**Hand-over note: visit to a rental firm for warehouse equipment**

They rent goods-to-person systems to web shops for busy seasons. They need 3,000 shelf-lifting drive units a year: low, battery-driven robots that drive under a standing shelf, lift it and carry it to a packer. Units move from site to site, get knocked about, and are repaired by whoever is there.

**Shelves (theirs, fixed).** 900 mm square, up to 450 kg, centre of mass up to 1.2 m high and 50 mm off the middle. Flat underside 305 mm above the floor; 700 mm clear between the legs on every side. Aisles are 1 m wide, so a carried shelf must not swing when the unit changes direction. The unit must stay within the shelf's plan, pass under it with 10 mm to spare, and carry it with its feet 15 mm clear or more.

**Work.** 1.3 m/s laden, reached within 2 s. A full lift within 8 s. If power fails, it stops within 1.2 m. Five years of two shifts, one million lifts. Dusty halls, with humps and dips of 10 mm. It finds its way by coded stickers on the floor and under the shelves.

**Power.** 48 V, 1,200 W at most, one hour of work between charges. Their docks have a shoe of 80 x 24 mm, 183 mm above the floor, with two contacts 48 mm apart, giving 18 A. Units arrive up to 10 mm off.

**Service.** 135 kg at most, for their trolleys. One person changes the batteries on site with hand tools.

**Safety.** People stay outside a fence, but the unit will be assessed to ISO 3691-4.

**Cost.** Works cost of 8,000 dollars.

**Making.** We mill, turn, cut and bend sheet, weld and assemble in house. Suppliers cover castings, forgings, extrusions, mouldings, formed plastics, gears, heat treatment, coatings and circuit boards.

# The design

## What a 450 kg shelf in a metre-wide aisle asks

A 900 mm shelf measures 1,273 mm across its corners, so it cannot turn in the aisle. The unit must turn beneath it while the shelf keeps its heading. The legs leave a corner radius of 495 mm.

I allow 120 kg for the unit, so 570 kg rolls. At 2% rolling resistance that takes 112 N. Speeding up at 0.8 m/s² adds 456 N and reaches 1.3 m/s in 1.6 s.

The worst tilt comes in a stop on the brakes. These and the rolling resistance give 1.07 m/s²; with friction in the gears I take 1.2, with the shelf 50 mm off centre: 450 x 1.2 x 1.0 + 4,415 x 0.05 = 760 N m at the lift.

## Turning, lifting and standing on a dipping floor

| Question | Options | Decision |
|---|---|---|
| Drive axle | At one end, 300 mm from the middle: the far end sweeps about 700 mm and hits the legs. In the middle: 412 mm | Middle, with a twin caster at each end |
| Uneven floor | Rigid frame: a 10 mm dip leaves the drive wheels hanging. Linked wheels: all stay down | Linked |
| Lift and turntable | Scissor table plus slewing ring: two drives, and 4,415 / tan 10° = 25 kN to start a flat scissor. Large screw: one drive does both | Screw |
| Battery | Lithium: much lighter, several times the price. Lead-acid: 40 kg | Lead-acid, for the cost aim |

The body is 821 mm long over the bumper tubes and 554 mm wide, with arched ends so that its corners stay inside the circle that the nose sweeps.

## Linking four wheels so that all follow the floor

A rocker carries both drive wheels and the front caster. An arm carries the rear caster. The frame stands on their two pins, 393 mm apart, and a link joins their inner ends.

The rocker swings 3° each way. The drive wheels can then lie at least 13 mm above or below the line of the casters, however these trail. They carry 41 to 45% of the weight, depending on how the casters trail. At 41% that is 2,290 N, so 568 N of thrust needs a grip of 0.25.

Both casters stand on the centre line, so I count only the drive wheels against roll: 2,290 x 0.24 = 550 N m, against 221 N m from an off-centre shelf and 4,415 x 1.24 x 10 / 480 = 114 with one wheel in a dip. I estimate 350 kg on the front caster in a stop on the brakes; both casters are rated 500 kg.

Such a stop also tips the frame about the front pin, 165 mm ahead of the middle and 60 mm up: 450 x 1.2 x 1.18 = 637 N m, against 4,415 x 0.115 = 508 from the shelf's weight and about 150 from the unit's. That is next to no margin, and the front caster in a 10 mm dip leans the frame by 7 mm in 393: 4,415 x 1.18 x 7 / 393 = 93 N m more, so there it tips. The same stop in reverse leaves next to nothing on the front caster. So both of the frame's pins must move outward; how far has to be worked out, as it takes load off the drive wheels.

## One screw that lifts and holds the heading

The head sits on a ball screw of 230 mm pitch diameter and 28 mm lead. Two turns give 56 mm, from 285 to 341 mm. To lift, the body spins under the shelf while the head turns back at the same rate.

This has a price: a quarter turn under a carried shelf changes its height by 28 / 4 = 7 mm. Two of them one way would leave 22 of the 36 mm of foot clearance; a third would leave 15, with nothing to spare. From the top stop, only turns that lower it are possible. A wheel in a 10 mm dip takes another 12 (a drive wheel 10 x 450 / 480 = 9.4 by tilting the shelf, and about 2 by lowering it), so the route planner keeps count: it allows one quarter turn down from the top, and next only the turn back. That leaves 36 - 7 - 12 = 17 mm, where a second turn down would leave 10. The unit reverses more often for it, and carries no shelf before this limit is set.

The pads run from 200 to 261.5 mm radius. The worst tilt moves the load 760 / 4,415 = 0.17 m off centre, still inside them.

Thirty-six 20 mm balls run in one circuit, 32 of them in the track. Gothic grooves touch each ball on both flanks, so one row also carries the tilt. Aluminium rings would be lighter, but hard anodising is about 0.05 mm thick and the greatest shear lies about 0.2 mm down. I take 31CrMoV9, nitrided 0.5 mm deep to 60 HRC and lapped. I estimate 1,280 MPa at the worst ball, against a fatigue limit near 1,500; this needs a life test.

## The same gearmotor three times

| Axis | Needs | Has |
|---|---|---|
| Each wheel, 200 mm | 568 x 0.1 / 2 = 28 N m at 124 rpm | 38 N m rated, 60 peak; motor at 3,100 of 3,200 rpm |
| Lift screw | 4,415 x 0.028 / 2π = 20 N m, about 24 with head and friction | 175 N m rated at 18 rpm |
| Suspension | passive | no drive |

A 48 V motor on a 25:1 right-angle gearbox serves all three. The lift is far stronger than it needs to be, but the renter stocks one spare and we buy 9,000 alike. A 22-tooth pinion drives the 104-tooth ring gear. It is 74 mm long, as the 15 mm gear travels 56 mm.

A ball screw runs back under load. A 1 N m spring brake on the motor holds 1 x 25 x 4.73 = 118 N m at the screw. The same brake on each wheel drive gives 500 N in all.

Each wheel axle has two 6205 bearings, so the gearbox carries torque only. The outer one sees 1.7 x 86.5 / 53 = 2.8 kN, against a rating of 14 kN.

## Pieces, processes and what they ask of the shape

| Pieces | Material | Process | Consequence |
|---|---|---|---|
| Frame, rocker, caster arm, pan, head carrier, bumper bands | A356 | sand cast, milled | drafted ribs, 2 mm stock on seats |
| Wheel hubs, bearing cartridges | A356 | gravity die cast, turned | bearing seats bored in one pass |
| Screw, nut | 31CrMoV9 | turned from tube, nitrided, lapped | no quench to distort thin rings |
| Ring gear; pinion | C45; 42CrMo4 | hobbed | stronger steel for the pinion, whose teeth mesh more often |
| Axles; pins | C45; 42CrMo4 | turned | |
| Shell, drum | ABS | vacuum formed, routed | cheap tools, 1° draft |
| Front panel; charge port; ball return | PC; PA6-GF30 V0; acetal | injection moulded | even walls, rounded roots |
| Top ring, tray, gutter, camera plate | 5052-H32 | laser cut; top ring turned, tray and gutter bent | |
| Battery straps | galvanised steel | stamped, bent | eight per unit |
| Wheel treads | TPU | moulded on the hubs | |

Aluminium castings keep the mass down. The bands at bumper height are metal because rented units get hit there. Motors, gearboxes, brakes, encoders, casters, batteries, sensors and switches are bought.

## Keeping dust out and leads whole

The drum turns with the head and shields the greased track. A felt wiper fills the track beyond each end of the ball circuit. Two cameras stand still on a plate inside the hollow screw, one looking up through a window and one down. They are fed from below, so no wire crosses the screw.

The wheel drives' leads are tied on the rocker and on combs of the tray, and flex between the two. The long looms lie in the pan, clear of the batteries. A short hose joins each bumper tube to its pressure switch.

Four 12 V, 28 Ah blocks stand in the corners behind a 30 A fuse. One stop-button contact shuts the motor bridges, the other opens the contactor, and either drops all brakes.

## Building it, and getting the batteries out

Gearmotors, axles, rocker and arm are built on the bench and pinned to the frame. The frame is lowered onto the pan with its posts, bands and long looms. The ball screw is filled on the bench and bolted on whole. Tray, the other wiring, batteries, shell and head follow.

To change batteries: isolator off, centre cover off, eight screws for the complete head, four for the shell, then the straps and the leads. Each block weighs 10.1 kg.

## Check against the brief

| Target | Verdict |
|---|---|
| 450 kg, centre 1.2 m up, 50 mm off | missed: a stop leaves only about 20 N m against pitching, and none in a dip, until both pins are moved; the lift bears it by estimate, thinly under the tracks' case; castings and ball tracks to be tested |
| Inside 900 mm plan and 700 mm opening | met: 821 x 554 mm, turning radius 412 mm |
| 10 mm under the shelf | met: 20 mm on a level floor, about 12 with one caster on a hump |
| Feet 15 mm clear, shelf not swinging | met: 36 mm at the top, 29 after the one quarter turn that the planner allows, and about 17 if a wheel then stands in a 10 mm dip |
| 1.3 m/s within 2 s | met as drawn: 1.6 s, at a grip of 0.25, to be reworked once the pins have moved |
| Lift within 8 s | met: 720° at 108°/s = 6.7 s, about 7 with its ramps |
| Stop within 1.2 m without power | not shown yet: 612 N / 570 kg = 1.07 m/s², 0.79 m, plus 0.13 m if the brakes take 0.1 s, but the wheels must grip at 500 / 2,290 = 0.22 or more; work this out for the new pins and test it in dust |
| Humps and dips of 10 mm | met one at a time: 13 mm or more of travel, and about 5 mm left under the nose; a hump beside a dip could ground it, so the renter must say how close they lie |
| 48 V, 1,200 W | to be tested: 568 x 1.3 / 0.7 + 75 W = 1,130 W, if the drives reach 70% efficiency |
| One hour | met: steady laden running takes about 280 Wh, and a start every 10 s adds 360 x 482 J / 0.7 = 69 Wh, of a nominal 1,344 |
| Dock, 10 mm off, 18 A | met: the funnel catches 12 mm, and the charge leads bear 38 A |
| 135 kg | met: 110 kg is the design mass; the steel ball screw may bring it to about 120, to be weighed |
| One million lifts, five years, dust | to be tested; missed by the batteries: two shifts draw their nominal charge thousands of times, and lead-acid bears hundreds, so count the sets per unit and cost lithium again |
| Coded stickers on floor and shelves | not shown: a camera faces each, but field, light and sharpness at speed have to be worked out |
| Battery change by one person | to be tested |
| ISO 3691-4 | to be assessed, once the performance levels of stop, brakes and bumpers are worked out |
| 8,000 dollars at 3,000 a year | not costed; lead-acid blocks, one gearmotor type and formed covers serve it |

**Weak spots.** A shelf stowed beyond 50 mm off centre eats into the roll margin and the ball tracks. Under the nitrided case I estimate 255 MPa of shear against a fatigue strength near 275, a thin margin: case depth and core strength must be settled before release. The head must come off to reach the batteries.

**Next.** Place both pins, then rework wheel loads, grip, roll and travel. Release waits for this, and the model that follows doesn't have it yet.

design.py (build123d, millimetres) builds the pieces and their assembly, and ends with product, the parts list, where each made piece names the folder of its shop programs. Its other words: bodies: what moves as one, the first standing still; joins: how the copies of a body hold; joints: a tree, each at 0 in the pose drawn; holds_by: the pair that keeps a setting, or hand, or load; stops: copies that meet at the end of a range; loops: pins that close a linkage; couples: gears, screws, belts and cables; rolls: how it runs on the floor; order: each copy with the way it comes from, and how far; show: about six seconds of the product at work; along: threaded on before the wire is fixed; carries: the load of its use; yearly: how many are made in a year; spec: the ratings, loads, sizes and flows of such a product; drives: what moves each axis; tools: tool points with their payload; unit: two parts of one bought reducer or screw; harnesses: wires and cables with their ends, holds and runs, cut to length. Part 1 of 5:

FILE: design.py
"""Shelf-lifting warehouse drive unit, drawn with its head raised.

X points forward, Y to the left, Z up; the origin is on the floor under the lift screw.
The load passes from the pads through top ring, carrier, nut, balls and screw into the main frame,
which stands on two pins far apart: that of the rocker, with both drive wheels and the front caster,
and that of the rear caster's arm. A link joins arm and rocker, so all four wheels follow the floor
and the frame cannot pitch. Pan, bands and shell carry none of it.
"""
import functools
import math

from build123d import *


# Plan outline, at the top of the bands
NOSE, END_R = 406, 385
HALF_W, FLANK_R = 276, 3200
CORNER_R = 42
DRAFT = 1  # degrees, on the outer skin
CAST_DRAFT = 1.5
GROUND = 16
EDGE_BREAK, CAST_BREAK = 0.4, 1  # chamfers on the cut and on the cast edges that a hand meets
WALL_ROOT, RIB_ROOT = 1.5, 0.8  # radii in the inside corners of mouldings

# Shell
SHELL_TOP, SHELL_HEM, SHELL_WALL = 262, 18, 4
END_ROUND, FLANK_ROUND = 38, 9  # the top edge's radius runs out toward the middle of each flank
SHOULDER_W = 72  # and spreads this far inward at the corners
BROW, BROW_W = 2, 18  # the rim stands above the deck
OPENING_R = 267
SEAM = 1.5
PILLAR_X, PILLAR_Y = 333, 140
DIMPLE_Z, DIMPLE_R = 259, 7
SLEEVE_D, SLEEVE_L, SLEEVE_HOLE = 8, 4.2, 8.4  # sleeves take the screws' load off the plastic

# Bands
BAND_TOP, BAND_WALL = 84, 6
BAND_SEAT, BAND_LUG_H = 30, 10  # lugs, and parting of the casting
DIP_X, DIP_R = 164, 100  # arc on which the shell dips over the wheel
BUMPER_Z, BUMPER_D, BUMPER_BORE, GROOVE_CUTTER = 23, 7, 4, 32
FRONT_LIP, FRONT_SPAN = 3, 41  # the lip that carries the tube, and degrees of tube to each side
LIP_NOTCH, LIP_NOTCH_AT = 3, (NOSE + FRONT_LIP + 1, 0)  # marks the centre line, under the tube
REAR_LIP, REAR_SPAN = 0, 33
TAIL_ANGLE, TAIL_R, TAIL_HOLE = 29, 371, 6.5  # degrees from the middle, where the air leaves the tube
SLIT_Z, SLIT_H, SLIT_SAW_R, SLIT_DEPTH = 53, 3, 40, 11
BAND_LUGS = [(373, 90), (316, 216), (99, 254)]
END_LUG_W, FLANK_LUG_W = 20, 14  # a flank lug stands between a battery and the wheel at its lowest
END_CLEATS, FLANK_CLEATS, CLEAT_TOP = (10, 24), (190, 250), 96  # degrees and X of the ribs that back shell and panel
CLEAT_IN, CLEAT_LEAD, LUG_SEAT_D = 6.5, 3, 20  # milled: their faces inside the outline, their lead-in, and the seats under the lugs

# Front panel; Y and Z as seen from ahead
PANEL_HALF, PANEL_TOP, PANEL_ROUND, PANEL_WALL = 246, 222, 36, 3
PANEL_LEAN = 3
LENS_FROM, LENS_H, LENS_T = 124, 29, 2.5
PLAQUE_Y, PLAQUE_Z, PLAQUE_W, PLAQUE_H, PLAQUE_ROUND, PLAQUE_DEPTH = 164, 126, 124, 58, 22, 1
WINDOW_Z, WINDOW_W, WINDOW_H, WINDOW_X = 156, 122, 76, 394
PANE_W, PANE_H, PANE_T = 92, 64, 2
BUTTON_Y, BUTTON_Z, BUTTON_X, BUTTON_WELL, BUTTON_HOLE = 132, 126, 360, 40, 16.2
LAMP_ANGLES, LAMP_Z, LAMP_HOLE = (27.5, 30, 32.5), 126, 8.2
LIGHT_ANGLE, LIGHT_R, LIGHT_Z = 28.5, 368, PANEL_TOP - LENS_H / 2  # seat of each light board

# Head
HEAD_TOP, HEAD_R = 341, 262
PADS, PAD_R, PAD_T, PAD_GAP = 12, 200, 4, 3
RING_R, RING_T, RING_DISH = 173, 8, 3  # the ring slopes from the pads down to the cover
EYE_R, COVER_H, COVER_SCREW_R, COVER_WELL = 74, 5.5, 150, 10
EYE_BEVEL, EYE_SUNK = 4, 1  # the cover slopes down to its window
COVER_T, EYE_LEDGE, EYE_T, COVER_SLEEVE = 3, 6, 3, (4.3, 6, 3.2)
DRUM_H, DRUM_WALL, DRUM_LIP_R, DRUM_SCREW_R = 69, 3, 240, 249
ARM_SCREW_R = (209, 228)
CARRIER_TOP = HEAD_TOP - PAD_T - RING_T

# Charge port and battery isolator in the rear wall
PORT_Z, PORT_W, PORT_H, PORT_DEPTH, PORT_WALL, PORT_HOLLOW = 183, 110, 54, 22, 2.5, 14.5
PORT_FLOOR, PORT_LEAD = (84, 28), 10  # the funnel widens by this to each side, at 30 degrees
CONTACT_Y, CONTACT_FLATS, CONTACT_T, CONTACT_STEM = 24, 27, 3, 25
CONTACT_SEAT_R, CONTACT_SEAT = 12, 0.7  # a round seat under the head keeps the hexagon clear of the funnel's radii
CONTACT_BOSS_D, CONTACT_BOSS, CONTACT_NUT_H = 13, 7, 5.2  # bosses lead the live stems through the bracket
PORT_SCREW, PORT_TAB = (35, 37), (45, 46)  # aside and up from the port's middle
BRACKET_T, BRACKET_HALF, BRACKET_TOE, BRACKET_BOLT, BRACKET_EYE = 4, 50, -330, (-351, 41), 22
ISOLATOR_ANGLE, ISOLATOR_R, ISOLATOR_SIZE = 17, 329, (48, 44, 58)  # it stands square to the wall
KNOB_Z, KNOB_HOLE, KNOB_GRIP, SHROUD_L = 39.5, 72, (10, 44, 18), 22  # 31 mm for a finger on each side of the grip

# Wheel drives
WHEEL_R, WHEEL_W, TREAD_T, TRACK = 100, 36, 7, 480
SHAFT_D, SLIP, KEY_W, KEY_H, KEY_SEAT, KEY_WAY = 25, 0.03, 8, 7, 4, 3.3  # keys to DIN 6885
BEARING_D, BEARING_W, BEARING_LAND = 52, 15, 33.6  # 6205-2RS
GEARBOX, GEARBOX_NECK, GEARBOX_PILOT, GEARBOX_BOLT, GEAR_RATIO = 76, 46, 48, 28, 25
MOTOR_D, MOTOR_L, MOTOR_FLANGE, MOTOR_BOLT = 74, 108, 8, 30.5
BRAKE_D, BRAKE_L, BRAKE_BOLT_R = 56, 29, 24
MOTOR_SOCKET, BRAKE_SOCKET = 31, 18  # from the rear of each case, which leaves room behind the plug to tie the lead down
ENCODER_D, ENCODER_L, ENCODER_BOLT_R = 40, 15, 16
HOLDER_T, HOLDER_HALF, HOLDER_FOOT, HOLDER_EDGE, HOLDER_TOP = 1.5, 25, 8, 34.5, 39  # heights above the motor's axis
HOLDER_EYE, HOLDER_EYE_D, TONGUE_L, TONGUE_W, TONGUE_HEAD = (29, 15), 5, 33, 10, 4
CARTRIDGE_D, CARTRIDGE_L, CARTRIDGE_FLANGE = 62, 84, 10
AXLE_BEARINGS = (10, 63)  # from the rocker's cheek outward
AXLE_FROM, AXLE_TO = -84, 122
KEY_L = 40
AXLE_KEYS = ((-54, KEY_L), (99.5, KEY_L))  # middle, length; the hub bears 23 MPa in a normal stop
HUB_L, END_THREAD = 45, 20

# Rocker, caster arm and casters
# Pods are stowed with that centre within 50 mm of the axis; the front caster then bears 350 kg at most, in a stop on the brakes.
PIVOT_X, PIVOT_Z, PIVOT_D, ROCK = 165, 60, 16, 3
ARM_PIVOT, ARM_HUB, ARM_TAIL, ARM_FACE, ARM_ROOT = (-228, 132), 30, -333, 56, 3
LINK_X, LINK_L, LINK_W, LINK_T, LINK_EYE = -90, 40, 30, 6, 18
ROCKER_Z, ROCKER_FLOOR, ROCKER_BEAM, ROCKER_BACK = 40, 10, 19, LINK_X - LINK_EYE
NECK_T, NECK_FROM, NECK_TO, NECK_FLANK = 28, 56, 84, (58, 67)  # the beam thickens toward spine and ears; its slope in X, and those in Y under the motors
CHEEK_IN, CHEEK_OUT = 120, 136
BUSH_D, BUSH_L, BUSH_FLANGE, BUSH_PLAY = 22, 12, 3, 0.2
BUSH_GAP = BUSH_FLANGE + BUSH_PLAY
SPINE, KEEL_T, CLEVIS_OUT, CLEVIS_X = 16, 20, 55, 128  # across the front pin: spine, bush, cheek of the keel, bush, ear
LUG_IN, LUG_R, LUG_FACE = SPINE + BUSH_GAP, 17, 86
LUG_OUT = LUG_IN + KEEL_T
CLEVIS_IN, LINK_IN, FORK_IN = LUG_OUT + BUSH_GAP, LINK_EYE + BUSH_GAP, ARM_HUB + BUSH_GAP
PIVOT_GRIP, LINK_GRIP = 2 * CLEVIS_OUT + 0.3, 2 * (LINK_IN + LINK_T) + 0.3
CASTER_X, CASTER_H, CASTER_R, CASTER_W, CASTER_TRAIL, CASTER_GRIP, CASTER_WELL = 295, 104, 37.5, 30, 20, 14, 166
SPINE_HALF, SPINE_SADDLE = 13, (197, 85)  # X and Z of the saddles that hold the encoder cables on the rocker
STOCK, CUTTER, ARM_CUTTER, FORK_CUTTER = 2, 20, 16, 12  # machining allowance; the end mills that shape the castings' seats

# Main frame and pan
DECK, DECK_T, SEAT_Z, SEAT_R, FOOT_Z = 156, 9, 164, 100, 143
FRAME_NOSE, FRAME_END, LIFT_FACE = 184, -372, 120
KEEL_FROM, KEEL_ROOT, KEEL_WAY_Z, KEEL_WAY = 58, 112, 136, 16  # the camera cable passes through the keel's root
KEEL_ROUND = 20  # the rear corners of its root, in plan
RIB_IN, RIB_OUT, RIB_SPREAD, RIB_BLEND = 38.5, CLEVIS_OUT + 2, 75, 15  # flanks of the main ribs, which spread forward; radius to the gearbox's pad
RIB_CLEAR, RIB_DEEP, RIB_KNEE = (-150, 123), (-105, 117), -85  # X and Z of their edge over the lift motor and under the seat's rim; X where it rises
RELIEF, RELIEF_FROM, RELIEF_TO, RELIEF_HALF, RELIEF_R = 3, -43, 28, 150, 20  # in the deck's underside; the main ribs run out into it
FORK_FROM, FORK_TO, FORK_TOP = ARM_PIVOT[0] - 21, ARM_PIVOT[0] + 21, 145
DECK_WAYS, DECK_WAY = [(76, -166), (-357, -66)], 18  # for the supply and the charge leads
PAN_T, PAN_INSET, PAN_EYE, PAN_GATE, KERB_Z = 6, 10, 100, 214, 44
PAN_TOP = GROUND + PAN_T
MID_POST, END_POST, STRAP_POST, NOSE_POST, STRAP_FOOT = (70, 197), (250, 103), (291, 188), (340, 102), (91, 188)
FRAME_POST, TRAY_POST = (20, 100, 8, 20), (16, 121, 6, 16)  # diameter, length, thread and its depth
POST_SOCKET = FRAME_POST[0] + 0.2
SENSOR_X, SENSOR_SEAT, SENSOR_EAR = 385, 40, 34
SWITCH_R, SWITCH_SEAT, SWITCH_PORT = 322, 27, 5
BAND_FEED, SWITCH_FEED = (12, BAND_SEAT - 1.5), (10.5, SWITCH_SEAT - 1.5)  # width and top of the ribs that feed the pads of bands and pressure switches

# Lift
LEAD, TURNS = 28, 2
STROKE = LEAD * TURNS
TRACK_HRC, TRACK_CASE = 60, 0.5  # the steel tracks are nitrided this hard and deep, which leaves the thin rings round, and then lapped
RACE_R, RACE_GAP, BALL_D, GROOVE_R, CONTACT_ANGLE, FLANK_PLAY = 115, 3.5, 20, 10.15, 45, 0.005
GROOVE_SET = (GROOVE_R - BALL_D / 2 - FLANK_PLAY) * math.cos(math.radians(CONTACT_ANGLE))  # each flank's centre lies this far beyond the ball's, both ways
CHANNEL_R, CHANNEL_W, CHANNEL_ANGLE = 10.3, 6, 48  # a grease channel in each groove's floor, where no ball bears
TRACK_CHAMFER_W, TRACK_CHAMFER_H = 4.5, 2.5  # takes off the feather edge where a track runs out of an end face
TRACK_BALLS, RETURN_BALLS = 32, 4
SCREW_FOOT, SCREW_TOP, SCREW_FLANGE, SCREW_BORE, SCREW_HOLLOW, SCREW_BOLT_R = 158, 265, 12, 76, 97, 88
NUT_Z, NUT_H, NUT_R, NUT_RACE_H, NUT_RELIEF_R = 215, 85, 138, 53, 123
RUN_OUT_R, RUN_OUT_W = 125.5, 10  # the undercut in which the nut's track ends
NUT_FLANGE_R, NUT_FLANGE_T, NUT_BOLT_R = 147.5, 12, 130.5
FIRST_BALL = 11  # height of the track above the nut's foot, where it passes the return
RETURN_HALF, RETURN_H, RETURN_WALL, RETURN_CREST, RETURN_PLAY = 36, NUT_RACE_H + 1, 3, 122.2, 0.25
RETURN_X = RETURN_CREST + BALL_D / 2
RETURN_SCREWS = [(-45, 21), (45, 21)]
WIPER_ANGLES, WIPER_D, WIPER_T, WIPER_PIN = (-30, 390), 22, 10, (3, 20)  # degrees along the track; the pins' diameter and length
GREASE_ANGLE = 270
MODULE, RING_TEETH, PINION_TEETH, BACKLASH = 3, 104, 22, 0.2
GEAR_T, GEAR_BORE_R, GEAR_BOLT_R = 15, 134, 141.5
NOTCH_X, NOTCH_HALF, NOTCH_R = 136, 45, 8  # in the gear's bore, for the ball return
PINION_Z, PINION_H, PINION_HUB, PINION_RECESS, END_FLOAT = 158, 74, 50, 20, 0.5
PINION_SEAT = BEARING_D - 0.015  # M7
PINION_KEYS = ((82, KEY_L), (183, KEY_L))
LIFT_ANGLE = 205
STOP_ANGLES, STOP_T, STOP_PIN_R = (175, 185), 6, 113  # pins for the top and the bottom of the stroke
STOP_SEAT, STOP_SEAT_X = 261, -91  # the step in the screw's rim on which their lug lies
CARRIER_H, CARRIER_R, ARM_R, ARM_W, REGISTER = CARRIER_TOP - NUT_Z - NUT_H, 144, 237, 64, 4
HOME_R, HOME_ANGLE = 146, 142
DOWEL_ANGLE, DOWEL_D, DOWEL_L, DOWEL_SEAT = 90, 6, 16, 10  # clocks the carrier, with its stop pin, on the nut
SEAT_PLAY, REGISTER_PLAY = 0.1, 0.15  # on the radius of the large spigots

# Batteries, 12 V 28 Ah
BATTERY_L, BATTERY_W, BATTERY_H = 165, 125, 175
BATTERY_X, BATTERY_Y, BATTERY_MAT = 191, 188, 1
BATTERY_PLAY = 2.5  # at each end
FOAM_L, FOAM_T, FOAM_SQUEEZE = 30, 10.5, 0.5  # as fitted; 15 thick when free, it still presses a battery that is 3 mm low
TERMINAL_X, TERMINAL_Y, LUG_T = 68, 46, 1
STRAP_W, STRAP_T, STRAP_BEND, STRAP_CORNER = 25, 2.5, 2.5, 3
MAT_SIZE = (BATTERY_L - 6, BATTERY_W - 6, BATTERY_MAT, 8)
BATTERY_TOP = PAN_TOP + BATTERY_MAT + BATTERY_H

# Electronics
BOARD_T = 1.6
TRAY_T, TRAY_BEND, TRAY_FROM, TRAY_HALF = 3, 4, 186, 239
APRON_X, APRON_HALF, APRON_FOOT, EAR_X = 379, 94, 90, 310  # flanges for the front panel
COMB_Y, COMB_PITCH, COMB_Z, COMB_TOP, COMB_HOLE = 69, 13, 184, 192, 5  # two flanges stand up at the rear; each has a bar for three leads of a wheel drive
CABLE_WAY_X, CLINCH_HOLE = 39.5, 5.4
MAIN_X, MAIN_L, MAIN_W, MAIN_LIFT = 268, 160, 184, 5
MAIN_HOLES = [(x, side * y) for x, y in ((-14, 28), (-75, 87), (-75, 30), (21, 87), (75, 87)) for side in (1, -1)]
BRIDGE_Y = 56
PLUG_PEGS = [(-48.8, k * BRIDGE_Y + y) for k in (-1, 0, 1) for y in (-8, 8)]  # Mega-Fit headers
CHARGE_HEADERS = [(-74.2, -43), (-55, -79)]
PLUG_PEGS += [(x + 6, y + side * 6.2) for x, y in CHARGE_HEADERS for side in (1, -1)]
JACK_PEGS = [(-5.7, 21.4), (5.7, 21.4)]  # RJ45 jack
STACK_X, STACK_LIFT = 48, 14  # the processor board, on a header with 8 mm pins above the main board
HEAT_PAD_X, HEAT_PAD = -8, (36, 180, 6)  # under the power transistors; the board squeezes it by a sixth
GUTTER_X, GUTTER_W, GUTTER_L, GUTTER_H, GUTTER_T, GUTTER_LIFT = 258, 48, 236, 12, 1.5, 25
GUTTER_TAB_Y, GUTTER_TAB_W, GUTTER_TAB_H, GUTTER_TAB_R = 50, 26, 34, 3  # tabs on its front wall hold the battery link
CAMERA_BOARD, CAMERA_PITCH, CAMERA_DROP, IMAGE_LIFT = 64, 54, 30, 12
CAMERA_PLATE_T, CAMERA_SCREW_R = 3, 66
HOOD_R, HOOD_H, HOOD_WALL, HOOD_BOSS = 56, 80, 2.5, 9
LIGHT_L, LIGHT_W, LIGHT_RIB, LIGHT_PILOT, LIGHT_PILOT_L = 100, 26, 9.5, 2.3, 8.4
LIGHT_BOSS = (13, 6.8, 1)  # length, width, corner radius
LIGHT_HOLES = [(-25, -LIGHT_RIB), (25, -LIGHT_RIB)]
RADIO_AT, RADIO_SIZE = (-268, -12), (90, 120, 24)
CONTACTOR_AT, FUSE_AT = (27, -191), (-36, -191)
OBSTACLE_X = 364
RESISTOR_AT, RESISTOR_SIZE, RESISTOR_FOOT = (315, -59), (66, 27, 24), (66, 47, 3.5)  # it hangs under the tray, among metal only

BOTTOM = (Align.CENTER, Align.CENTER, Align.MIN)
TOP = (Align.CENTER, Align.CENTER, Align.MAX)
CLEARANCE = {3: 3.4, 4: 4.5, 5: 5.5, 6: 6.6, 8: 9, 10: 11}  # ISO 273, medium
SIDES = (1, -1)
END_CENTRE = NOSE - END_R


def polar(radius, degrees, centre=(0, 0)):
    return (centre[0] + radius * math.cos(math.radians(degrees)), centre[1] + radius * math.sin(math.radians(degrees)))


def bolt_circle(radius, count, first=0, centre=(0, 0)):
    return [polar(radius, first + 360 * k / count, centre) for k in range(count)]


def both(*points):
    """Each point on the left and on the right."""
    return [(x, side * y) for x, y in points for side in SIDES]


def four(*points):
    """Each point in all four quarters."""
    return [(end * x, y) for end in SIDES for x, y in both(*points)]


def lean(z):
    """How far the drafted skin lies inside the plan outline at that height."""
    return (z - BAND_TOP) * math.tan(math.radians(DRAFT))


def outline(corners, radius=0):
    """A polygon with rounded corners."""
    area = sum(a[0] * b[1] - a[1] * b[0] for a, b in zip(corners, corners[1:] + corners[:1]))
    with BuildSketch() as flat:
        Polygon(*(corners if area > 0 else corners[::-1]), align=None)
        if radius:
            fillet(flat.vertices(), radius)
    return flat.sketch


def contour(*corners):
    """A polygon, anticlockwise, with a radius of its own at each corner."""
    with BuildSketch() as flat:
        Polygon(*[corner[:2] for corner in corners], align=None)
        for x, y, radius in corners:
            if radius:
                fillet(flat.vertices().sort_by_distance((x, y))[0], radius)
    return flat.sketch


def oblong(x0, x1, y0, y1, radius=0):
    return outline([(x0, y0), (x1, y0), (x1, y1), (x0, y1)], radius)


def symmetric(half):
    """The corners of a whole outline from those left of the X axis."""
    return half + [(x, -y) for x, y in reversed(half)]


def turned(profile):
    """A body of revolution about Z from its (radius, z) corners."""
    with BuildPart() as body:
        with BuildSketch(Plane.XZ):
            add(outline(profile))
        revolve(axis=Axis.Z)
    return body.part


def drafted(sketch, z0, z1, draft=CAST_DRAFT):
    """A prism that narrows from the sketch at z0 toward z1."""
    with BuildPart() as body:
        extrude(Plane.XY.offset(z0) * sketch, amount=abs(z1 - z0), taper=draft)
        if z1 < z0:
            mirror(about=Plane.XY.offset(z0), mode=Mode.REPLACE)
    return body.part


def azimuth(start, end):
    """The direction from one place to another, in degrees from X."""
    return math.degrees(math.atan2(end[1] - start[1], end[0] - start[0]))


def boss(diameter, z0, z1, draft=CAST_DRAFT):
    """A round boss that narrows from z0 to its diameter at z1."""
    return turned([(0, z0), (diameter / 2 + abs(z1 - z0) * math.tan(math.radians(draft)), z0), (diameter / 2, z1), (0, z1)])


def roots(part, z):
    """The edges at which ribs and bosses rise from the flat face at that height."""
    floor = max((face for face in part.faces().filter_by(Plane.XY) if abs(face.center().Z - z) < 0.001), key=lambda face: face.area)
    lift = 0.3 * floor.normal_at()
    rising = [wire for wire in floor.inner_wires() if any(part.is_inside(wire @ 0.3 + lift + side * (wire % 0.3).cross(lift)) for side in SIDES)]
    return [edge for wire in rising for edge in wire.edges()]


def bores(points, diameter, z0, z1):
    """Upright cylinders to cut from a piece."""
    with BuildPart() as plugs:
        with Locations(*[(x, y, min(z0, z1)) for x, y in points]):
            Cylinder(diameter / 2, abs(z1 - z0), align=BOTTOM)
    return plugs.part


def plan(z, end, side=None, middle=None, middle_z=None):
    """The body's outline at height z, set in at the ends, at the corners of the flanks and at their middle."""
    side = end if side is None else side
    corner = max(CORNER_R - min(end, side) + lean(z), 4)
    reach, drop = END_R - end - corner, FLANK_R - side - corner
    flank_centre = (0, HALF_W - FLANK_R)
    apart = math.dist((END_CENTRE, 0), flank_centre)
    first = math.degrees(math.atan2(flank_centre[1], -END_CENTRE) + math.acos((reach**2 + apart**2 - drop**2) / (2 * reach * apart)))
    centre = polar(reach, first, (END_CENTRE, 0))
    last = math.degrees(math.atan2(centre[1] - flank_centre[1], centre[0]))
    bend = [(*polar(corner, angle, centre), z) for angle in (first, (first + last) / 2, last)]
    crown = (0, HALF_W - (side if middle is None else middle), z if middle_z is None else middle_z)
    left = [*bend, crown, *[(-x, y, h) for x, y, h in reversed(bend)], (end - NOSE, 0, z)]
    points = left + [(-x, -y, h) for x, y, h in left] + bend[:1]
    return Wire([Edge.make_three_point_arc(*points[k:k + 3]) for k in range(0, 16, 2)])


def facing_ahead(points):
    return [Pos(*point) * Plane.YZ.location for point in points]


def at_end(angle, radius, z, tilt=0):
    """A place on the arc of the front end: its Z points outward, its Y up."""
    return Location((END_CENTRE, 0, z), angle) * Pos(radius, 0, 0) * Rot(0, -tilt, 0) * Plane.YZ.location


# ---------------------------------------------------------------- hole patterns

SINK_D = {6: 13.8, 8: 18.3}  # ISO 10642
DRUM_SCREWS = bolt_circle(DRUM_SCREW_R, 8, 22.5)
ARM_SCREWS = [spot for radius in ARM_SCREW_R for spot in bolt_circle(radius, 4, 45)]
COVER_SCREWS = bolt_circle(COVER_SCREW_R, 3)
CARRIER_SCREWS = bolt_circle(NUT_BOLT_R, 8, 22.5)
GEAR_SCREWS = bolt_circle(GEAR_BOLT_R, 8)[1:]
SEAT_SCREWS = bolt_circle(SCREW_BOLT_R, 8, 22.5)
STOP_SCREWS = [polar(SCREW_HOLLOW + 5.5, 180 + side * 9) for side in SIDES]
CAMERA_SCREWS, HOOD_RIM_SCREWS = bolt_circle(CAMERA_SCREW_R, 4), bolt_circle(CAMERA_SCREW_R, 2, 45)
CAMERA_HOLES = four((CAMERA_PITCH / 2, CAMERA_PITCH / 2))
GEARBOX_HOLES = four((GEARBOX_BOLT, GEARBOX_BOLT))
MOTOR_HOLES = four((MOTOR_BOLT, MOTOR_BOLT))
BRAKE_HOLES = bolt_circle(BRAKE_BOLT_R, 3, 180)
ENCODER_HOLES, ENCODER_SEATS = bolt_circle(ENCODER_BOLT_R, 2, 90), bolt_circle(ENCODER_BOLT_R, 6, 90)
PINION_AT = polar(MODULE * (RING_TEETH + PINION_TEETH) / 2, LIFT_ANGLE)
LIFT_SCREWS = [(PINION_AT[0] + x, PINION_AT[1] + y) for x, y in GEARBOX_HOLES]
HOME_AT, DOWEL_AT = polar(HOME_R, HOME_ANGLE), polar(NUT_BOLT_R, DOWEL_ANGLE)
FRAME_SCREWS = four(MID_POST) + four(END_POST)[2:]
TRAY_SCREWS = both(END_POST, NOSE_POST)
CASTER_WELLS = [(end * CASTER_X, 0) for end in SIDES]
PILLARS = four((PILLAR_X, PILLAR_Y))
SENSOR_SCREWS = four((SENSOR_X, SENSOR_EAR))
SWITCH_HOLES = [(-6, 7), (6, -7)]
SWITCH_PLACES = [Rot(0, 0, turn) * Location((*polar(SWITCH_R, TAIL_ANGLE, (END_CENTRE, 0)), SWITCH_SEAT), TAIL_ANGLE) for turn in (0, 180)]
SWITCH_SCREWS = [tuple((place * Pos(*hole)).position)[:2] for place in SWITCH_PLACES for hole in SWITCH_HOLES]
ROCKER_TOOLING = both((95, 40), (-18, 62))  # it is screwed to the mill's fixture here
RADIO_HOLES, CONTACTOR_HOLES, FUSE_HOLES, OBSTACLE_HOLES = [(-30, 67), (-30, -67), (30, -67)], [(-27, 0), (27, 0)], both((0, 17)), both((0, 38))
ISOLATOR_HOLES, RESISTOR_HOLES = both((12, 28)), four((17.5, 18.5))
ISOLATOR_PLACE = Location((*polar(-ISOLATOR_R, ISOLATOR_ANGLE, (-END_CENTRE, 0)), DECK), ISOLATOR_ANGLE)
KNOB_Y = polar(SHELL_WALL - END_R, ISOLATOR_ANGLE)[1]
UNITS = ((Pos(RADIO_AT), RADIO_HOLES), (Pos(CONTACTOR_AT), CONTACTOR_HOLES), (Pos(FUSE_AT), FUSE_HOLES), (ISOLATOR_PLACE, ISOLATOR_HOLES))
UNIT_SCREWS = [tuple((place * Pos(*hole)).position)[:2] for place, holes in UNITS for hole in holes]
CONTACT_HOLES = [(side * CONTACT_Y, 0) for side in SIDES]
PORT_HOLES, BRACKET_BOLTS = four(PORT_SCREW), both(BRACKET_BOLT)
PORT_TOP_SCREWS, PORT_FOOT_SCREWS = ([(side * PORT_SCREW[0], PORT_Z + row * PORT_SCREW[1]) for side in SIDES] for row in SIDES)
RESISTOR_SCREWS = [(RESISTOR_AT[0] + x, RESISTOR_AT[1] + y) for x, y in RESISTOR_HOLES]
OBSTACLE_SCREWS = [(OBSTACLE_X + x, y) for x, y in OBSTACLE_HOLES]
STACK_HOLES = [(STACK_X + x, y) for x, y in CAMERA_HOLES]
MAIN_SCREWS = [(MAIN_X + x, y) for x, y in MAIN_HOLES + STACK_HOLES]

PANEL_BOSSES = [(x, side * y, z) for x, y, z in ((APRON_X, 82, 100), (APRON_X, 82, 132), (EAR_X, TRAY_HALF - 10, 132)) for side in SIDES]
CABLE_WAYS = [(end * CABLE_WAY_X, 0) for end in SIDES]

# Cable tie saddles: x, y, and the heading of the cable
FRAME_SADDLES = [(45, 184, 0), (-45, 184, 180), (-320, 112, 0)]
TRAY_SADDLES = [(291, 150, 90), (291, -150, -90), (312, 132, 75), (294, 105, 155), (322, -117, 180)]
LOOM_WAY = [(170, 104, 180), (101, 114, 130), (46, 165, 180), (-34, 165, 180), (-93, 124, 230), (-168, 106, 180)]  # round the rocker, inside the batteries
PAN_SADDLES = [(x, side * y, side * heading) for side in SIDES for x, y, heading in LOOM_WAY] + [(-130, -35, 110), (-192, 32, 125)]


# ---------------------------------------------------------------- skin

@functools.cache
def shell_body(wall):
    """The shell as a solid, less a skin of that thickness."""
    end_z, flank_z = SHELL_TOP - END_ROUND, SHELL_TOP - FLANK_ROUND
    shoulder = []
    for angle in range(0, 91, 15):
        (end_in, end_up), (flank_in, flank_up) = polar(END_ROUND - wall, angle), polar(FLANK_ROUND - wall, angle)
        side_in = polar(SHOULDER_W - wall, angle)[0]
        shoulder.append(plan(end_z + end_up, lean(end_z) + END_ROUND - end_in, lean(end_z) + SHOULDER_W - side_in,
                             lean(flank_z) + FLANK_ROUND - flank_in, flank_z + flank_up))
    brow = [plan(SHELL_TOP - wall - BROW * fall, lean(end_z) + END_ROUND + BROW_W * run, lean(end_z) + SHOULDER_W + BROW_W * run,
                 lean(flank_z) + FLANK_ROUND + BROW_W * run)
            for run, fall in ((0.25, 0.15), (0.5, 0.5), (0.75, 0.85), (1, 1))]
    hem = plan(0, lean(0) + wall)
    lofts = [Shell.make_loft([hem, shoulder[0]], ruled=True), Shell.make_loft(shoulder), Shell.make_loft([shoulder[-1], *brow])]
    with BuildPart() as body:
        add(Solid(Shell([Face(hem), Face(brow[-1]), *[face for skin in lofts for face in skin.faces()]])))
        with Locations(*[(x, y, DIMPLE_Z - wall) for x, y in PILLARS]):
            Cone(DIMPLE_R + wall / 8, DIMPLE_R + wall / 8 + 14, 4, align=BOTTOM, mode=Mode.SUBTRACT)
    return body.part


def dip_x(z, gap=0):
    """Where the arc of the dip passes that height."""
    return DIP_X - math.sqrt((DIP_R + gap) ** 2 - (z + DIP_R - BAND_TOP) ** 2)


def band_side(gap=0, tip=None):
    """The front band as seen from the side, in X and Z. The casting has a tip of its own, drafted from the parting."""
    tip, top = tip or [(dip_x(0, gap), 0)], BAND_TOP + gap
    with BuildSketch() as flat:
        with BuildLine():
            TangentArc((DIP_X, top), tip[0], tangent=(-1, 0))
            Polyline(*tip, (NOSE + 20, 0), (NOSE + 20, top), (DIP_X, top))
        make_face()
    return flat.sketch


def panel_face(gap=0, foot=BAND_TOP + SEAM):
    """The front panel as seen from ahead, in Y and Z."""
    half, top = PANEL_HALF + gap, PANEL_TOP + gap
    with BuildSketch() as flat:
        Polygon((-half, foot), (half, foot), (half - PANEL_LEAN, top), (PANEL_LEAN - half, top), align=None)
        fillet(flat.vertices().group_by(Axis.Y)[-1], PANEL_ROUND + gap)
    return flat.sketch


def port_opening():
    return oblong(-PORT_W / 2 - 3, PORT_W / 2 + 3, PORT_Z - PORT_H / 2 - 3, PORT_Z + PORT_H / 2 + 3, 12)


def make_shell():
    with BuildPart() as shell:
        add(shell_body(0))
        add(shell_body(SHELL_WALL), mode=Mode.SUBTRACT)
        with Locations((0, 0, SHELL_HEM)):
            Box(3 * NOSE, 3 * HALF_W, 2 * SHELL_HEM, align=TOP, mode=Mode.SUBTRACT)
        add(bores([(0, 0)], 2 * OPENING_R, SHELL_TOP - 20, SHELL_TOP + 5), mode=Mode.SUBTRACT)
        with BuildSketch(Plane.XZ):
            add(band_side(SEAM))
            mirror(about=Plane.YZ)
        extrude(amount=HALF_W + 20, both=True, mode=Mode.SUBTRACT)
        extrude(Plane.YZ.offset(NOSE + 10) * panel_face(SEAM, BAND_TOP - 1), amount=-120, mode=Mode.SUBTRACT)
        extrude(Plane.YZ.offset(-NOSE - 10) * port_opening(), amount=40, mode=Mode.SUBTRACT)
        extrude(Plane.YZ.offset(-NOSE - 10) * disc(KNOB_Y, DECK + KNOB_Z, KNOB_HOLE), amount=60, mode=Mode.SUBTRACT)
        add(bores(PILLARS, SLEEVE_HOLE, DIMPLE_Z - 10, DIMPLE_Z + 5), mode=Mode.SUBTRACT)
    return shell.part


def band_casting(lip):
    """A band as it leaves the sand; it is widest at the parting, and has stock where it meets pan and shell. Cast, as its lip blends into the wall."""
    flare = ((BAND_SEAT, 1), (BAND_SEAT + 3, 0.4), (BAND_SEAT + 10, 0), (BAND_TOP + STOCK + 1, 0))
    hem = lean(2 * BAND_SEAT - GROUND)
    rows = [(GROUND, hem - lip + CAST_BREAK, hem + CAST_BREAK), (GROUND + CAST_BREAK, hem - lip, hem),
            *[(z, lean(z) - lip * share, lean(z)) for z, share in flare]]
    room = [(GROUND, BAND_WALL + 0.9 - CAST_BREAK), (GROUND + CAST_BREAK, BAND_WALL + 0.9), (BAND_SEAT, BAND_WALL + 1.4), (BAND_TOP + STOCK + 2, BAND_WALL)]
    tip = [(dip_x(GROUND) - STOCK, BAND_SEAT), (dip_x(GROUND) - 1, 0)]
    with BuildPart() as band:
        add(Solid.make_loft([plan(*row) for row in rows], ruled=True))
        add(Solid.make_loft([plan(*row) for row in room], ruled=True), mode=Mode.SUBTRACT)
        extrude(Plane.XZ * band_side(STOCK, tip), amount=HALF_W + 20, both=True, mode=Mode.INTERSECT)
        for x, y in both(*BAND_LUGS):
            outward = math.degrees(math.atan2(y, x - END_CENTRE)) if x > DIP_X else math.copysign(90, y)
            width = END_LUG_W if x > DIP_X else FLANK_LUG_W
            with Locations(Location((x, y, 0), outward)):
                add(drafted(oblong(-width / 2, 18, -width / 2, width / 2, 2), BAND_SEAT, BAND_SEAT + BAND_LUG_H))
                add(boss(min(LUG_SEAT_D - 4, width - 1), BAND_SEAT, BAND_SEAT - STOCK, draft=5))
        arcs = [((END_CENTRE, 0), END_R, angle) for angle in END_CLEATS]
        arcs += [((0, HALF_W - FLANK_R), FLANK_R, math.degrees(math.acos(x / FLANK_R))) for x in FLANK_CLEATS]
        for centre, radius, angle in arcs:
            x, y = polar(radius - lean(BAND_SEAT) - CLEAT_IN + STOCK, angle, centre)
            with Locations(*[Location((x, side * y, 0), side * angle) for side in SIDES]):
                add(drafted(oblong(-9, 0, -3.5, 3.5, 2), BAND_SEAT, CLEAT_TOP, DRAFT))
    return band.part


def band_stock():
    """What is milled off toward shell and panel: top edge and dips, and the face and lead-in of each cleat."""
    rows = ((BAND_TOP - 1, CLEAT_IN), (CLEAT_TOP - CLEAT_LEAD, CLEAT_IN), (CLEAT_TOP + 1, CLEAT_IN + CLEAT_LEAD + 1))
    with BuildPart() as stock:
        extrude(Plane.XY.offset(BAND_TOP) * oblong(0, NOSE + 10, -HALF_W - 10, HALF_W + 10), amount=CLEAT_TOP + 1 - BAND_TOP)
        add(Solid.make_loft([Pos(0, 0, z - BAND_TOP) * plan(BAND_TOP, inset) for z, inset in rows], ruled=True), mode=Mode.SUBTRACT)
        extrude(Plane.XZ * (oblong(0, DIP_X, 0, CLEAT_TOP) - band_side()), amount=HALF_W + 10, both=True)
    return stock.part


def band_machined(lip, span):
    skin = plan(BAND_TOP, 0)
    with BuildPart() as band:
        add(band_casting(lip))
        add(band_stock(), mode=Mode.SUBTRACT)
        # The chamfer of the top edge runs on down both dips
        top = band.edges().filter_by_position(Axis.Z, BAND_TOP - 0.1, BAND_TOP + 0.1)
        chamfer(top.filter_by(lambda edge: skin.distance_to(edge @ 0.5) < 0.1), EDGE_BREAK)
        add(bores(both(*BAND_LUGS), LUG_SEAT_D, GROUND, BAND_SEAT), mode=Mode.SUBTRACT)
        add(bores(both(*BAND_LUGS), CLEARANCE[6], GROUND, BAND_TOP), mode=Mode.SUBTRACT)
        # Groove for the bumper tube, and the hole for its tail
        with BuildSketch(Plane.XY.offset(BUMPER_Z)):
            with BuildLine(mode=Mode.PRIVATE):
                path = CenterArc((END_CENTRE, 0), bumper_radius(lip) + (GROOVE_CUTTER - BUMPER_D) / 2, -span, 2 * span)
            SlotArc(path, GROOVE_CUTTER)
        extrude(amount=BUMPER_D / 2, both=True, mode=Mode.SUBTRACT)
        with Locations(at_end(TAIL_ANGLE, END_R, BUMPER_Z)):
            Cylinder(TAIL_HOLE / 2, 20, mode=Mode.SUBTRACT)
        # Sawn slit for the obstacle sensor
        add(bores([(NOSE + SLIT_SAW_R - SLIT_DEPTH, 0)], 2 * SLIT_SAW_R, SLIT_Z - SLIT_H / 2, SLIT_Z + SLIT_H / 2), mode=Mode.SUBTRACT)
        slit = band.edges().filter_by(lambda edge: abs(abs(edge.center().Z - SLIT_Z) - SLIT_H / 2) < 0.01)
        chamfer(slit.filter_by(lambda edge: (edge @ 0.5).X > NOSE - BAND_WALL / 2), EDGE_BREAK)
    return band.part


def make_front_band():
    with BuildPart() as band:
        add(band_machined(FRONT_LIP, FRONT_SPAN))
        add(bores([LIP_NOTCH_AT], LIP_NOTCH, 0, BUMPER_Z), mode=Mode.SUBTRACT)
    return band.part


def make_rear_band():
    return band_machined(REAR_LIP, REAR_SPAN)


def bumper_radius(lip):
    return END_R + lip - 0.5


def make_bumper_tube(lip, reach):
    """An air tube with a domed plug in each end, and a 5 mm nipple for the hose."""
    with BuildPart() as tube:
        with Locations(*[at_end(side * reach, bumper_radius(lip), BUMPER_Z) * Rot(0, side * 90, 0) for side in SIDES]):
            Sphere(BUMPER_D / 2 - 0.1, 0, 90, align=BOTTOM)
        for diameter, span, mode in ((BUMPER_D, reach, Mode.ADD), (BUMPER_BORE, reach - 1, Mode.SUBTRACT)):
            with BuildSketch(at_end(-span, bumper_radius(lip), BUMPER_Z) * Rot(0, 90, 0)):
                Circle(diameter / 2)
            revolve(axis=Axis((END_CENTRE, 0, 0), (0, 0, 1)), revolution_arc=2 * span, mode=mode)
            with Locations(at_end(TAIL_ANGLE, TAIL_R, BUMPER_Z)):
                Cylinder(diameter / 2 - 1, bumper_radius(lip) - TAIL_R, align=BOTTOM, mode=mode)
    return tube.part


def layer(sketch, outer, inner):
    """What lies under a sketch in Y and Z, between two depths below the skin of the front end."""
    low, high = BAND_TOP - 60, PANEL_TOP + 60
    with BuildPart() as body:
        with Locations(Location((END_CENTRE, 0, 0), 180)):
            add(turned([(END_R - lean(z) - depth, z) for z, depth in ((low, inner), (low, outer), (high, outer), (high, inner))]))
        extrude(Plane.YZ.offset(NOSE / 2) * sketch, amount=NOSE, dir=(1, 0, 0), mode=Mode.INTERSECT)
    return body.part


def lens_face(grow=0, rim=0, side=1):
    """A light strip as seen from ahead; it fills a top corner of the panel."""
    with BuildSketch() as flat:
        add(oblong(side * (LENS_FROM - grow), side * (PANEL_HALF + 20), PANEL_TOP - LENS_H - grow, PANEL_TOP + 20))
        fillet(flat.vertices().sort_by_distance((0, 0))[0], LENS_H - 4 + grow)
        add(panel_face(rim), mode=Mode.INTERSECT)
    return flat.sketch


def arch(y, z, width, height, radius, foot=4):
    """A rectangle with large radii on top and small ones below."""
    with BuildSketch() as flat:
        with Locations((y, z)):
            Rectangle(width, height)
        fillet(flat.vertices().group_by(Axis.Y)[-1], radius)
        fillet(flat.vertices().group_by(Axis.Y)[0], foot)
    return flat.sketch


def wells(wall=0):
    """The hollows of sensor window and stop button, grown by a wall."""
    with BuildPart() as hollows:
        for x, width, height in ((WINDOW_X - wall, PANE_W + 4, PANE_H), (NOSE, WINDOW_W + 12, WINDOW_H + 2)):
            with BuildSketch(Plane.YZ.offset(x)):
                with Locations((0, WINDOW_Z)):
                    RectangleRounded(width + (1.2 if x < NOSE else 3.8) * wall, height + (1.2 if x < NOSE else 2.3) * wall, 10 + wall)
        loft()
        size = BUTTON_WELL + 2 * wall
        extrude(Plane.YZ.offset(NOSE) * arch(BUTTON_Y, BUTTON_Z, size, size, size / 2 - 4, 4 + wall), amount=BUTTON_X - wall - NOSE, taper=1.5)
        fillet(hollows.edges().group_by(Axis.X)[0], WALL_ROOT + wall)
    return hollows.part


def light_ledges():
    """Behind each lens: its ledge, with two ribs and two bosses that carry the light board."""
    seat = at_end(LIGHT_ANGLE, LIGHT_R, LIGHT_Z)
    lower, upper = (oblong(LENS_FROM + 14, PANEL_HALF - 26, z - 1.25, z + 1.25) for z in (LIGHT_Z - LIGHT_RIB, LIGHT_Z + LIGHT_RIB))
    with BuildPart() as ledges:
        with BuildSketch(Plane.YZ.offset(APRON_X)) as ribs:
            add([lower, upper])
            with Locations(*[tuple((seat * Pos(*hole, 4)).position)[1:] for hole in LIGHT_HOLES]):
                RectangleRounded(*LIGHT_BOSS)
            fillet([corner for corner in ribs.vertices(Select.LAST) if lower.distance_to(corner) < 0.001], LIGHT_BOSS[2])
        extrude(amount=-70, taper=0.6)
        add(layer(panel_face(), LENS_T + 1, 30), mode=Mode.INTERSECT)
        split(bisect_by=Plane(seat), keep=Keep.TOP)
        add(layer(lens_face(PANEL_WALL), 1, LENS_T + PANEL_WALL))
        fillet(ledges.edges(Select.NEW), RIB_ROOT)
        mirror(about=Plane.XZ)
    return ledges.part

def panel_moulding():
    with BuildPart() as panel:
        add(wells(PANEL_WALL))
        with Locations(*facing_ahead(PANEL_BOSSES)):
            add(boss(8.4, 22, 0, draft=1))
        add(layer(panel_face(), 1.5, 60), mode=Mode.INTERSECT)
        add(layer(panel_face(), 0, PANEL_WALL))
        fillet(panel.edges(Select.NEW), WALL_ROOT)
        add(light_ledges())
        for side in SIDES:
            # Rebate for the lens, slot for the light, and plaque
            add(layer(lens_face(0, 5, side), -5, LENS_T), mode=Mode.SUBTRACT)
            add(layer(oblong(side * (LENS_FROM + 12), side * (PANEL_HALF - 22), LIGHT_Z - 6, LIGHT_Z + 6, 5), -5, 12), mode=Mode.SUBTRACT)
            add(layer(arch(side * PLAQUE_Y, PLAQUE_Z, PLAQUE_W, PLAQUE_H, PLAQUE_ROUND), -5, PLAQUE_DEPTH), mode=Mode.SUBTRACT)
        add(wells(), mode=Mode.SUBTRACT)
        with BuildSketch(Plane.YZ.offset(WINDOW_X)):
            with Locations((0, WINDOW_Z)):
                RectangleRounded(PANE_W - 12, PANE_H - 10, 4)
        extrude(amount=-2 * PANEL_WALL, mode=Mode.SUBTRACT)
        with Locations(Plane.YZ.offset(BUTTON_X)):
            add(bores([(BUTTON_Y, BUTTON_Z)], BUTTON_HOLE, -2 * PANEL_WALL, 1), mode=Mode.SUBTRACT)
        with Locations(*facing_ahead(PANEL_BOSSES)):
            Cone(1.75, 1.6, 14, align=BOTTOM, mode=Mode.SUBTRACT)
    return panel.part


def lamp_places():
    return [at_end(angle, END_R - lean(LAMP_Z) - PLAQUE_DEPTH, LAMP_Z, DRAFT) for angle in LAMP_ANGLES]


def light_screw_places():
    return [at_end(side * LIGHT_ANGLE, LIGHT_R, LIGHT_Z) * Pos(*hole) for side in SIDES for hole in LIGHT_HOLES]


def make_front_panel():
    with BuildPart() as panel:
        add(panel_moulding())
        with Locations(*lamp_places()):
            Cylinder(LAMP_HOLE / 2, 12, mode=Mode.SUBTRACT)
        with Locations(*light_screw_places()):
            Cylinder(LIGHT_PILOT / 2, LIGHT_PILOT_L, align=BOTTOM, mode=Mode.SUBTRACT)
    return panel.part


def make_left_light_lens():
    with BuildPart() as lens:
        add(layer(lens_face(-0.3), 0, LENS_T))
    return lens.part


def make_right_light_lens():
    with BuildPart() as lens:
        add(make_left_light_lens())
        mirror(about=Plane.XZ, mode=Mode.REPLACE)
    return lens.part


def make_sensor_window():
    with BuildPart() as pane:
        with BuildSketch():
            RectangleRounded(PANE_W, PANE_H, 8)
        extrude(amount=PANE_T)
    return pane.part


def drum_body(wall, height=DRUM_H):
    """The drum as a solid below z = 0, less a skin of that thickness."""
    top = HEAD_R - 0.5 - wall
    with BuildPart() as body:
        add(turned([(0, -wall), (top, -wall), (top + height * math.tan(math.radians(DRAFT)), -height), (0, -height)]))
        fillet(body.edges().sort_by(Axis.Z)[-1], DRUM_WALL + 5 - wall)
    return body.part


def make_drum():
    with BuildPart() as drum:
        add(drum_body(0))
        add(drum_body(DRUM_WALL), mode=Mode.SUBTRACT)
        Cylinder(DRUM_LIP_R, 4 * DRUM_WALL, mode=Mode.SUBTRACT)
        add(bores(DRUM_SCREWS, 5.5, -2 * DRUM_WALL, 1), mode=Mode.SUBTRACT)
    return drum.part


def make_top_ring():
    with BuildPart() as ring:
        add(turned([(RING_R, 0), (HEAD_R, 0), (HEAD_R, RING_T), (PAD_R, RING_T), (RING_R, RING_T - RING_DISH)]))
        bore, _, rim = ring.edges().filter_by(GeomType.CIRCLE).group_by(SortBy.RADIUS)
        chamfer(bore + rim, EDGE_BREAK)
        add(bores(DRUM_SCREWS, 4, 0, RING_T), mode=Mode.SUBTRACT)
        with Locations(*[(x, y, RING_T) for x, y in ARM_SCREWS]):
            CounterSinkHole(CLEARANCE[6] / 2, SINK_D[6] / 2, counter_sink_angle=90)
    return ring.part


def make_centre_cover():
    """It stands on its rim and on the wells of its screws; the window lies in a rebate, flush with the foot of the bevel."""
    rim, under, ledge, eye = RING_R - 1, COVER_H - COVER_T, COVER_H - EYE_SUNK - EYE_T, EYE_R - EYE_LEDGE
    with BuildPart() as cover:
        add(turned([(eye, -EYE_SUNK), (EYE_R + COVER_T - 0.5, -EYE_SUNK), (EYE_R + COVER_T + 0.5, under), (rim - COVER_T - 0.5, under),
                    (rim - COVER_T + 0.5, 0), (rim, 0), (rim - 0.1, COVER_H), (EYE_R + EYE_BEVEL, COVER_H), (EYE_R + 0.4, ledge + EYE_T),
                    (EYE_R + 0.3, ledge), (eye, ledge)]))
        fillet(cover.edges().group_by(Axis.Z)[-1].sort_by(SortBy.LENGTH)[-1], 1)
        with Locations(*COVER_SCREWS):
            add(boss(COVER_WELL + 5, under + 1, 0))
            add(boss(COVER_WELL, COVER_H, COVER_T), mode=Mode.SUBTRACT)
        add(bores(COVER_SCREWS, COVER_SLEEVE[1] + 0.4, 0, COVER_T), mode=Mode.SUBTRACT)
    return cover.part


def make_camera_window():
    with BuildPart() as pane:
        Cylinder(EYE_R, EYE_T, align=BOTTOM)
    return pane.part


def make_grip_pad():
    with BuildPart() as pad:
        with BuildSketch() as flat:
            Circle(HEAD_R - 0.5)
            Circle(PAD_R, mode=Mode.SUBTRACT)
            apex = (0, PAD_GAP / 2 / math.sin(math.pi / PADS))
            Polygon(apex, polar(2 * HEAD_R, 90 - 180 / PADS, apex), polar(2 * HEAD_R, 90 + 180 / PADS, apex), align=None, mode=Mode.INTERSECT)
            fillet(flat.vertices(), 2)
        extrude(amount=PAD_T)
    return pad.part


# ---------------------------------------------------------------- chassis

def across(sketch, y0, y1):
    """A sketch in X and Z, drawn out from y0 to y1."""
    with BuildPart() as body:
        extrude(Plane.XZ.offset(-y0) * sketch, amount=y1 - y0, dir=(0, 1, 0))
    return body.part


def disc(x, y, diameter):
    with BuildSketch() as flat:
        with Locations((x, y)):
            Circle(diameter / 2)
    return flat.sketch


def post_feet():
    """Where posts stand on the pan: places, the post, the height of its foot, and the diameter of the boss."""
    return [(FRAME_SCREWS, FRAME_POST, FOOT_Z - FRAME_POST[1], 27),
            (TRAY_SCREWS + both(STRAP_POST), TRAY_POST, DECK - TRAY_T - TRAY_POST[1], 18),
            (four(STRAP_POST)[2:], TRAY_POST, DECK - TRAY_POST[1], 18)]


def pan_pads():
    """Tapped pads of the pan: places, diameter, machined height, thread and its depth."""
    return [(four(*BAND_LUGS), 15, BAND_SEAT, 6, BAND_SEAT - GROUND),
            (SENSOR_SCREWS, 11, SENSOR_SEAT, 4, 10),
            (SWITCH_SCREWS, 11, SWITCH_SEAT, 4, SWITCH_SEAT - GROUND)]


def pan_through_threads():
    """Places, top and size of the threads that open on the underside, where they are countersunk: the saddles' first, then the pads'."""
    pads = [(places, top, thread) for places, _, top, thread, depth in pan_pads() if top - depth == GROUND]
    return [([saddle[:2] for saddle in PAN_SADDLES], PAN_TOP, 4)] + pads


def pan_bosses():
    """Places, diameter and height as cast, diameter and height as milled; the frame's posts stand in sockets."""
    plain = [(places, size, top) for places, _, top, size in post_feet()[1:]] + [pad[:3] for pad in pan_pads()]
    places, _, foot, size = post_feet()[0]
    return [(places, size, foot + 4, POST_SOCKET, foot)] + [(places, size, top + STOCK, size + 1, top) for places, size, top in plain]


def pan_feed_ribs():
    """Low ribs through which a post's boss feeds the pads beside it while they freeze: from, to, width and top."""
    pairs = zip(four(STRAP_POST) + both(NOSE_POST), four(BAND_LUGS[1]) + both(BAND_LUGS[0]))
    chains = zip(four(STRAP_POST)[::3], SWITCH_SCREWS[::2], SWITCH_SCREWS[1::2])
    return [(*pair, *BAND_FEED) for pair in pairs] + [(*pair, *SWITCH_FEED) for chain in chains for pair in (chain[:2], chain[1:])]


def pan_casting():
    x0, x1 = BATTERY_X - BATTERY_L / 2 - BATTERY_PLAY, BATTERY_X + BATTERY_L / 2 + BATTERY_PLAY
    y0, y1 = BATTERY_Y - BATTERY_W / 2 - 1, BATTERY_Y + BATTERY_W / 2 + 1
    kerbs = [oblong(x0 + 44, END_POST[0] - 25, y0 - 6.5, y0, 3), oblong(x1, x1 + 6.5, y0 + 6, STRAP_POST[1] - 24, 3),
             oblong(x0 - 6.5, x0, MID_POST[1] - 13, y1 - 16, 3), oblong(x0 + 9.5, BATTERY_X - 10, y1, y1 + 6.5, 3)]
    facing = {here: azimuth(here, there) for start, end, _, _ in pan_feed_ribs() for here, there in ((start, end), (end, start))}
    with BuildPart() as pan:
        for kerb in kerbs:
            add(drafted(kerb, PAN_TOP - 1, KERB_Z))
        mirror(about=Plane.YZ)
        add(drafted(oblong(-x0 + 2, x0 - 2, MID_POST[1] - 4.5, MID_POST[1] + 4.5, 2), PAN_TOP - 1, KERB_Z + 1))
        mirror(about=Plane.XZ)
        add(Solid.make_loft([plan(GROUND, PAN_INSET), plan(PAN_TOP, PAN_INSET + 0.2)], ruled=True))
        for places, diameter, top, _, _ in pan_bosses():
            with Locations(*[Location(place, facing.get(place, 0)) for place in places]):
                add(boss(diameter, PAN_TOP - 1, top))
        for start, end, width, top in pan_feed_ribs():
            with Locations(Location(start, azimuth(start, end))):
                add(drafted(oblong(0, math.dist(start, end), -width / 2, width / 2), PAN_TOP - 1, top))
        fillet(roots(pan.part, PAN_TOP), 2)
        with Locations(*CASTER_WELLS):
            add(boss(CASTER_WELL, PAN_TOP, GROUND, draft=2), mode=Mode.SUBTRACT)
        add(boss(PAN_EYE, PAN_TOP, GROUND, draft=2), mode=Mode.SUBTRACT)
        openings = [*[oblong(-78, 78, side * (TRACK - WHEEL_W - 12) / 2, side * (HALF_W + 20), 8) for side in SIDES],
                    *[Rot(0, 0, turn) * Location((END_CENTRE, 0, 0), TAIL_ANGLE) * oblong(SWITCH_R + 24, END_R + 10, -8, 8, 6) for turn in (0, 180)]]
        add([drafted(opening, PAN_TOP + 1, GROUND - 1, 2) for opening in openings], mode=Mode.SUBTRACT)
    return pan.part


def pan_trimmed():
    """With the gate milled off."""
    with BuildPart() as pan:
        add(pan_casting())
        extrude(oblong(-50, 50, PAN_GATE, PAN_GATE + 20, 5), amount=PAN_TOP, mode=Mode.SUBTRACT)
    return pan.part


def pan_mouths(pan):
    """The upper edges of the caster wells and the camera opening."""
    return pan.edges().filter_by_position(Axis.Z, PAN_TOP - 0.01, PAN_TOP + 0.01).filter_by(lambda edge: edge.is_closed and edge.length > 3 * PAN_EYE)


def make_base_pan():
    with BuildPart() as pan:
        add(pan_trimmed())
        chamfer(pan.faces().sort_by(Axis.Z)[0].edges() + pan_mouths(pan.part), CAST_BREAK)
        for places, _, cast_top, diameter, top in pan_bosses():
            add(bores(places, diameter, top, cast_top + 1), mode=Mode.SUBTRACT)
        for places, _, top, thread, depth in pan_pads():
            add(bores(places, thread, top - depth, top), mode=Mode.SUBTRACT)
        for places, _, thread in pan_through_threads():
            with Locations(*on(places, GROUND, turn=FLIP)):
                CounterSinkHole(thread / 2, thread / 2 + EDGE_BREAK, counter_sink_angle=90)
        for places, (_, _, thread, _), _, _ in post_feet():
            with Locations(*on(places, GROUND, turn=FLIP)):
                CounterSinkHole(CLEARANCE[thread] / 2, SINK_D[thread] / 2, counter_sink_angle=90)
    return pan.part


def rocker_beam(front):
    """From the cheeks to the pin. Its thick neck bears the roll of a pod that is stowed off centre."""
    top, neck = ROCKER_Z + ROCKER_BEAM, ROCKER_Z + NECK_T
    with BuildPart() as beam:
        add(drafted(outline(symmetric([(front, CLEVIS_OUT), (146, CLEVIS_OUT), (50, CHEEK_OUT - 2), (10, CHEEK_OUT - 2)]), 6), ROCKER_Z, neck))
        add(across(outline([(0, top), (NECK_FROM, top), (NECK_TO, neck), (0, neck)]), -HALF_W, HALF_W), mode=Mode.SUBTRACT)
        with BuildSketch(Plane.YZ):
            add(outline([(HALF_W, top), (HALF_W, neck), (NECK_FLANK[0], neck), (NECK_FLANK[1], top)]))
            mirror(about=Plane.YZ)
        extrude(amount=front, mode=Mode.SUBTRACT)
    return beam.part
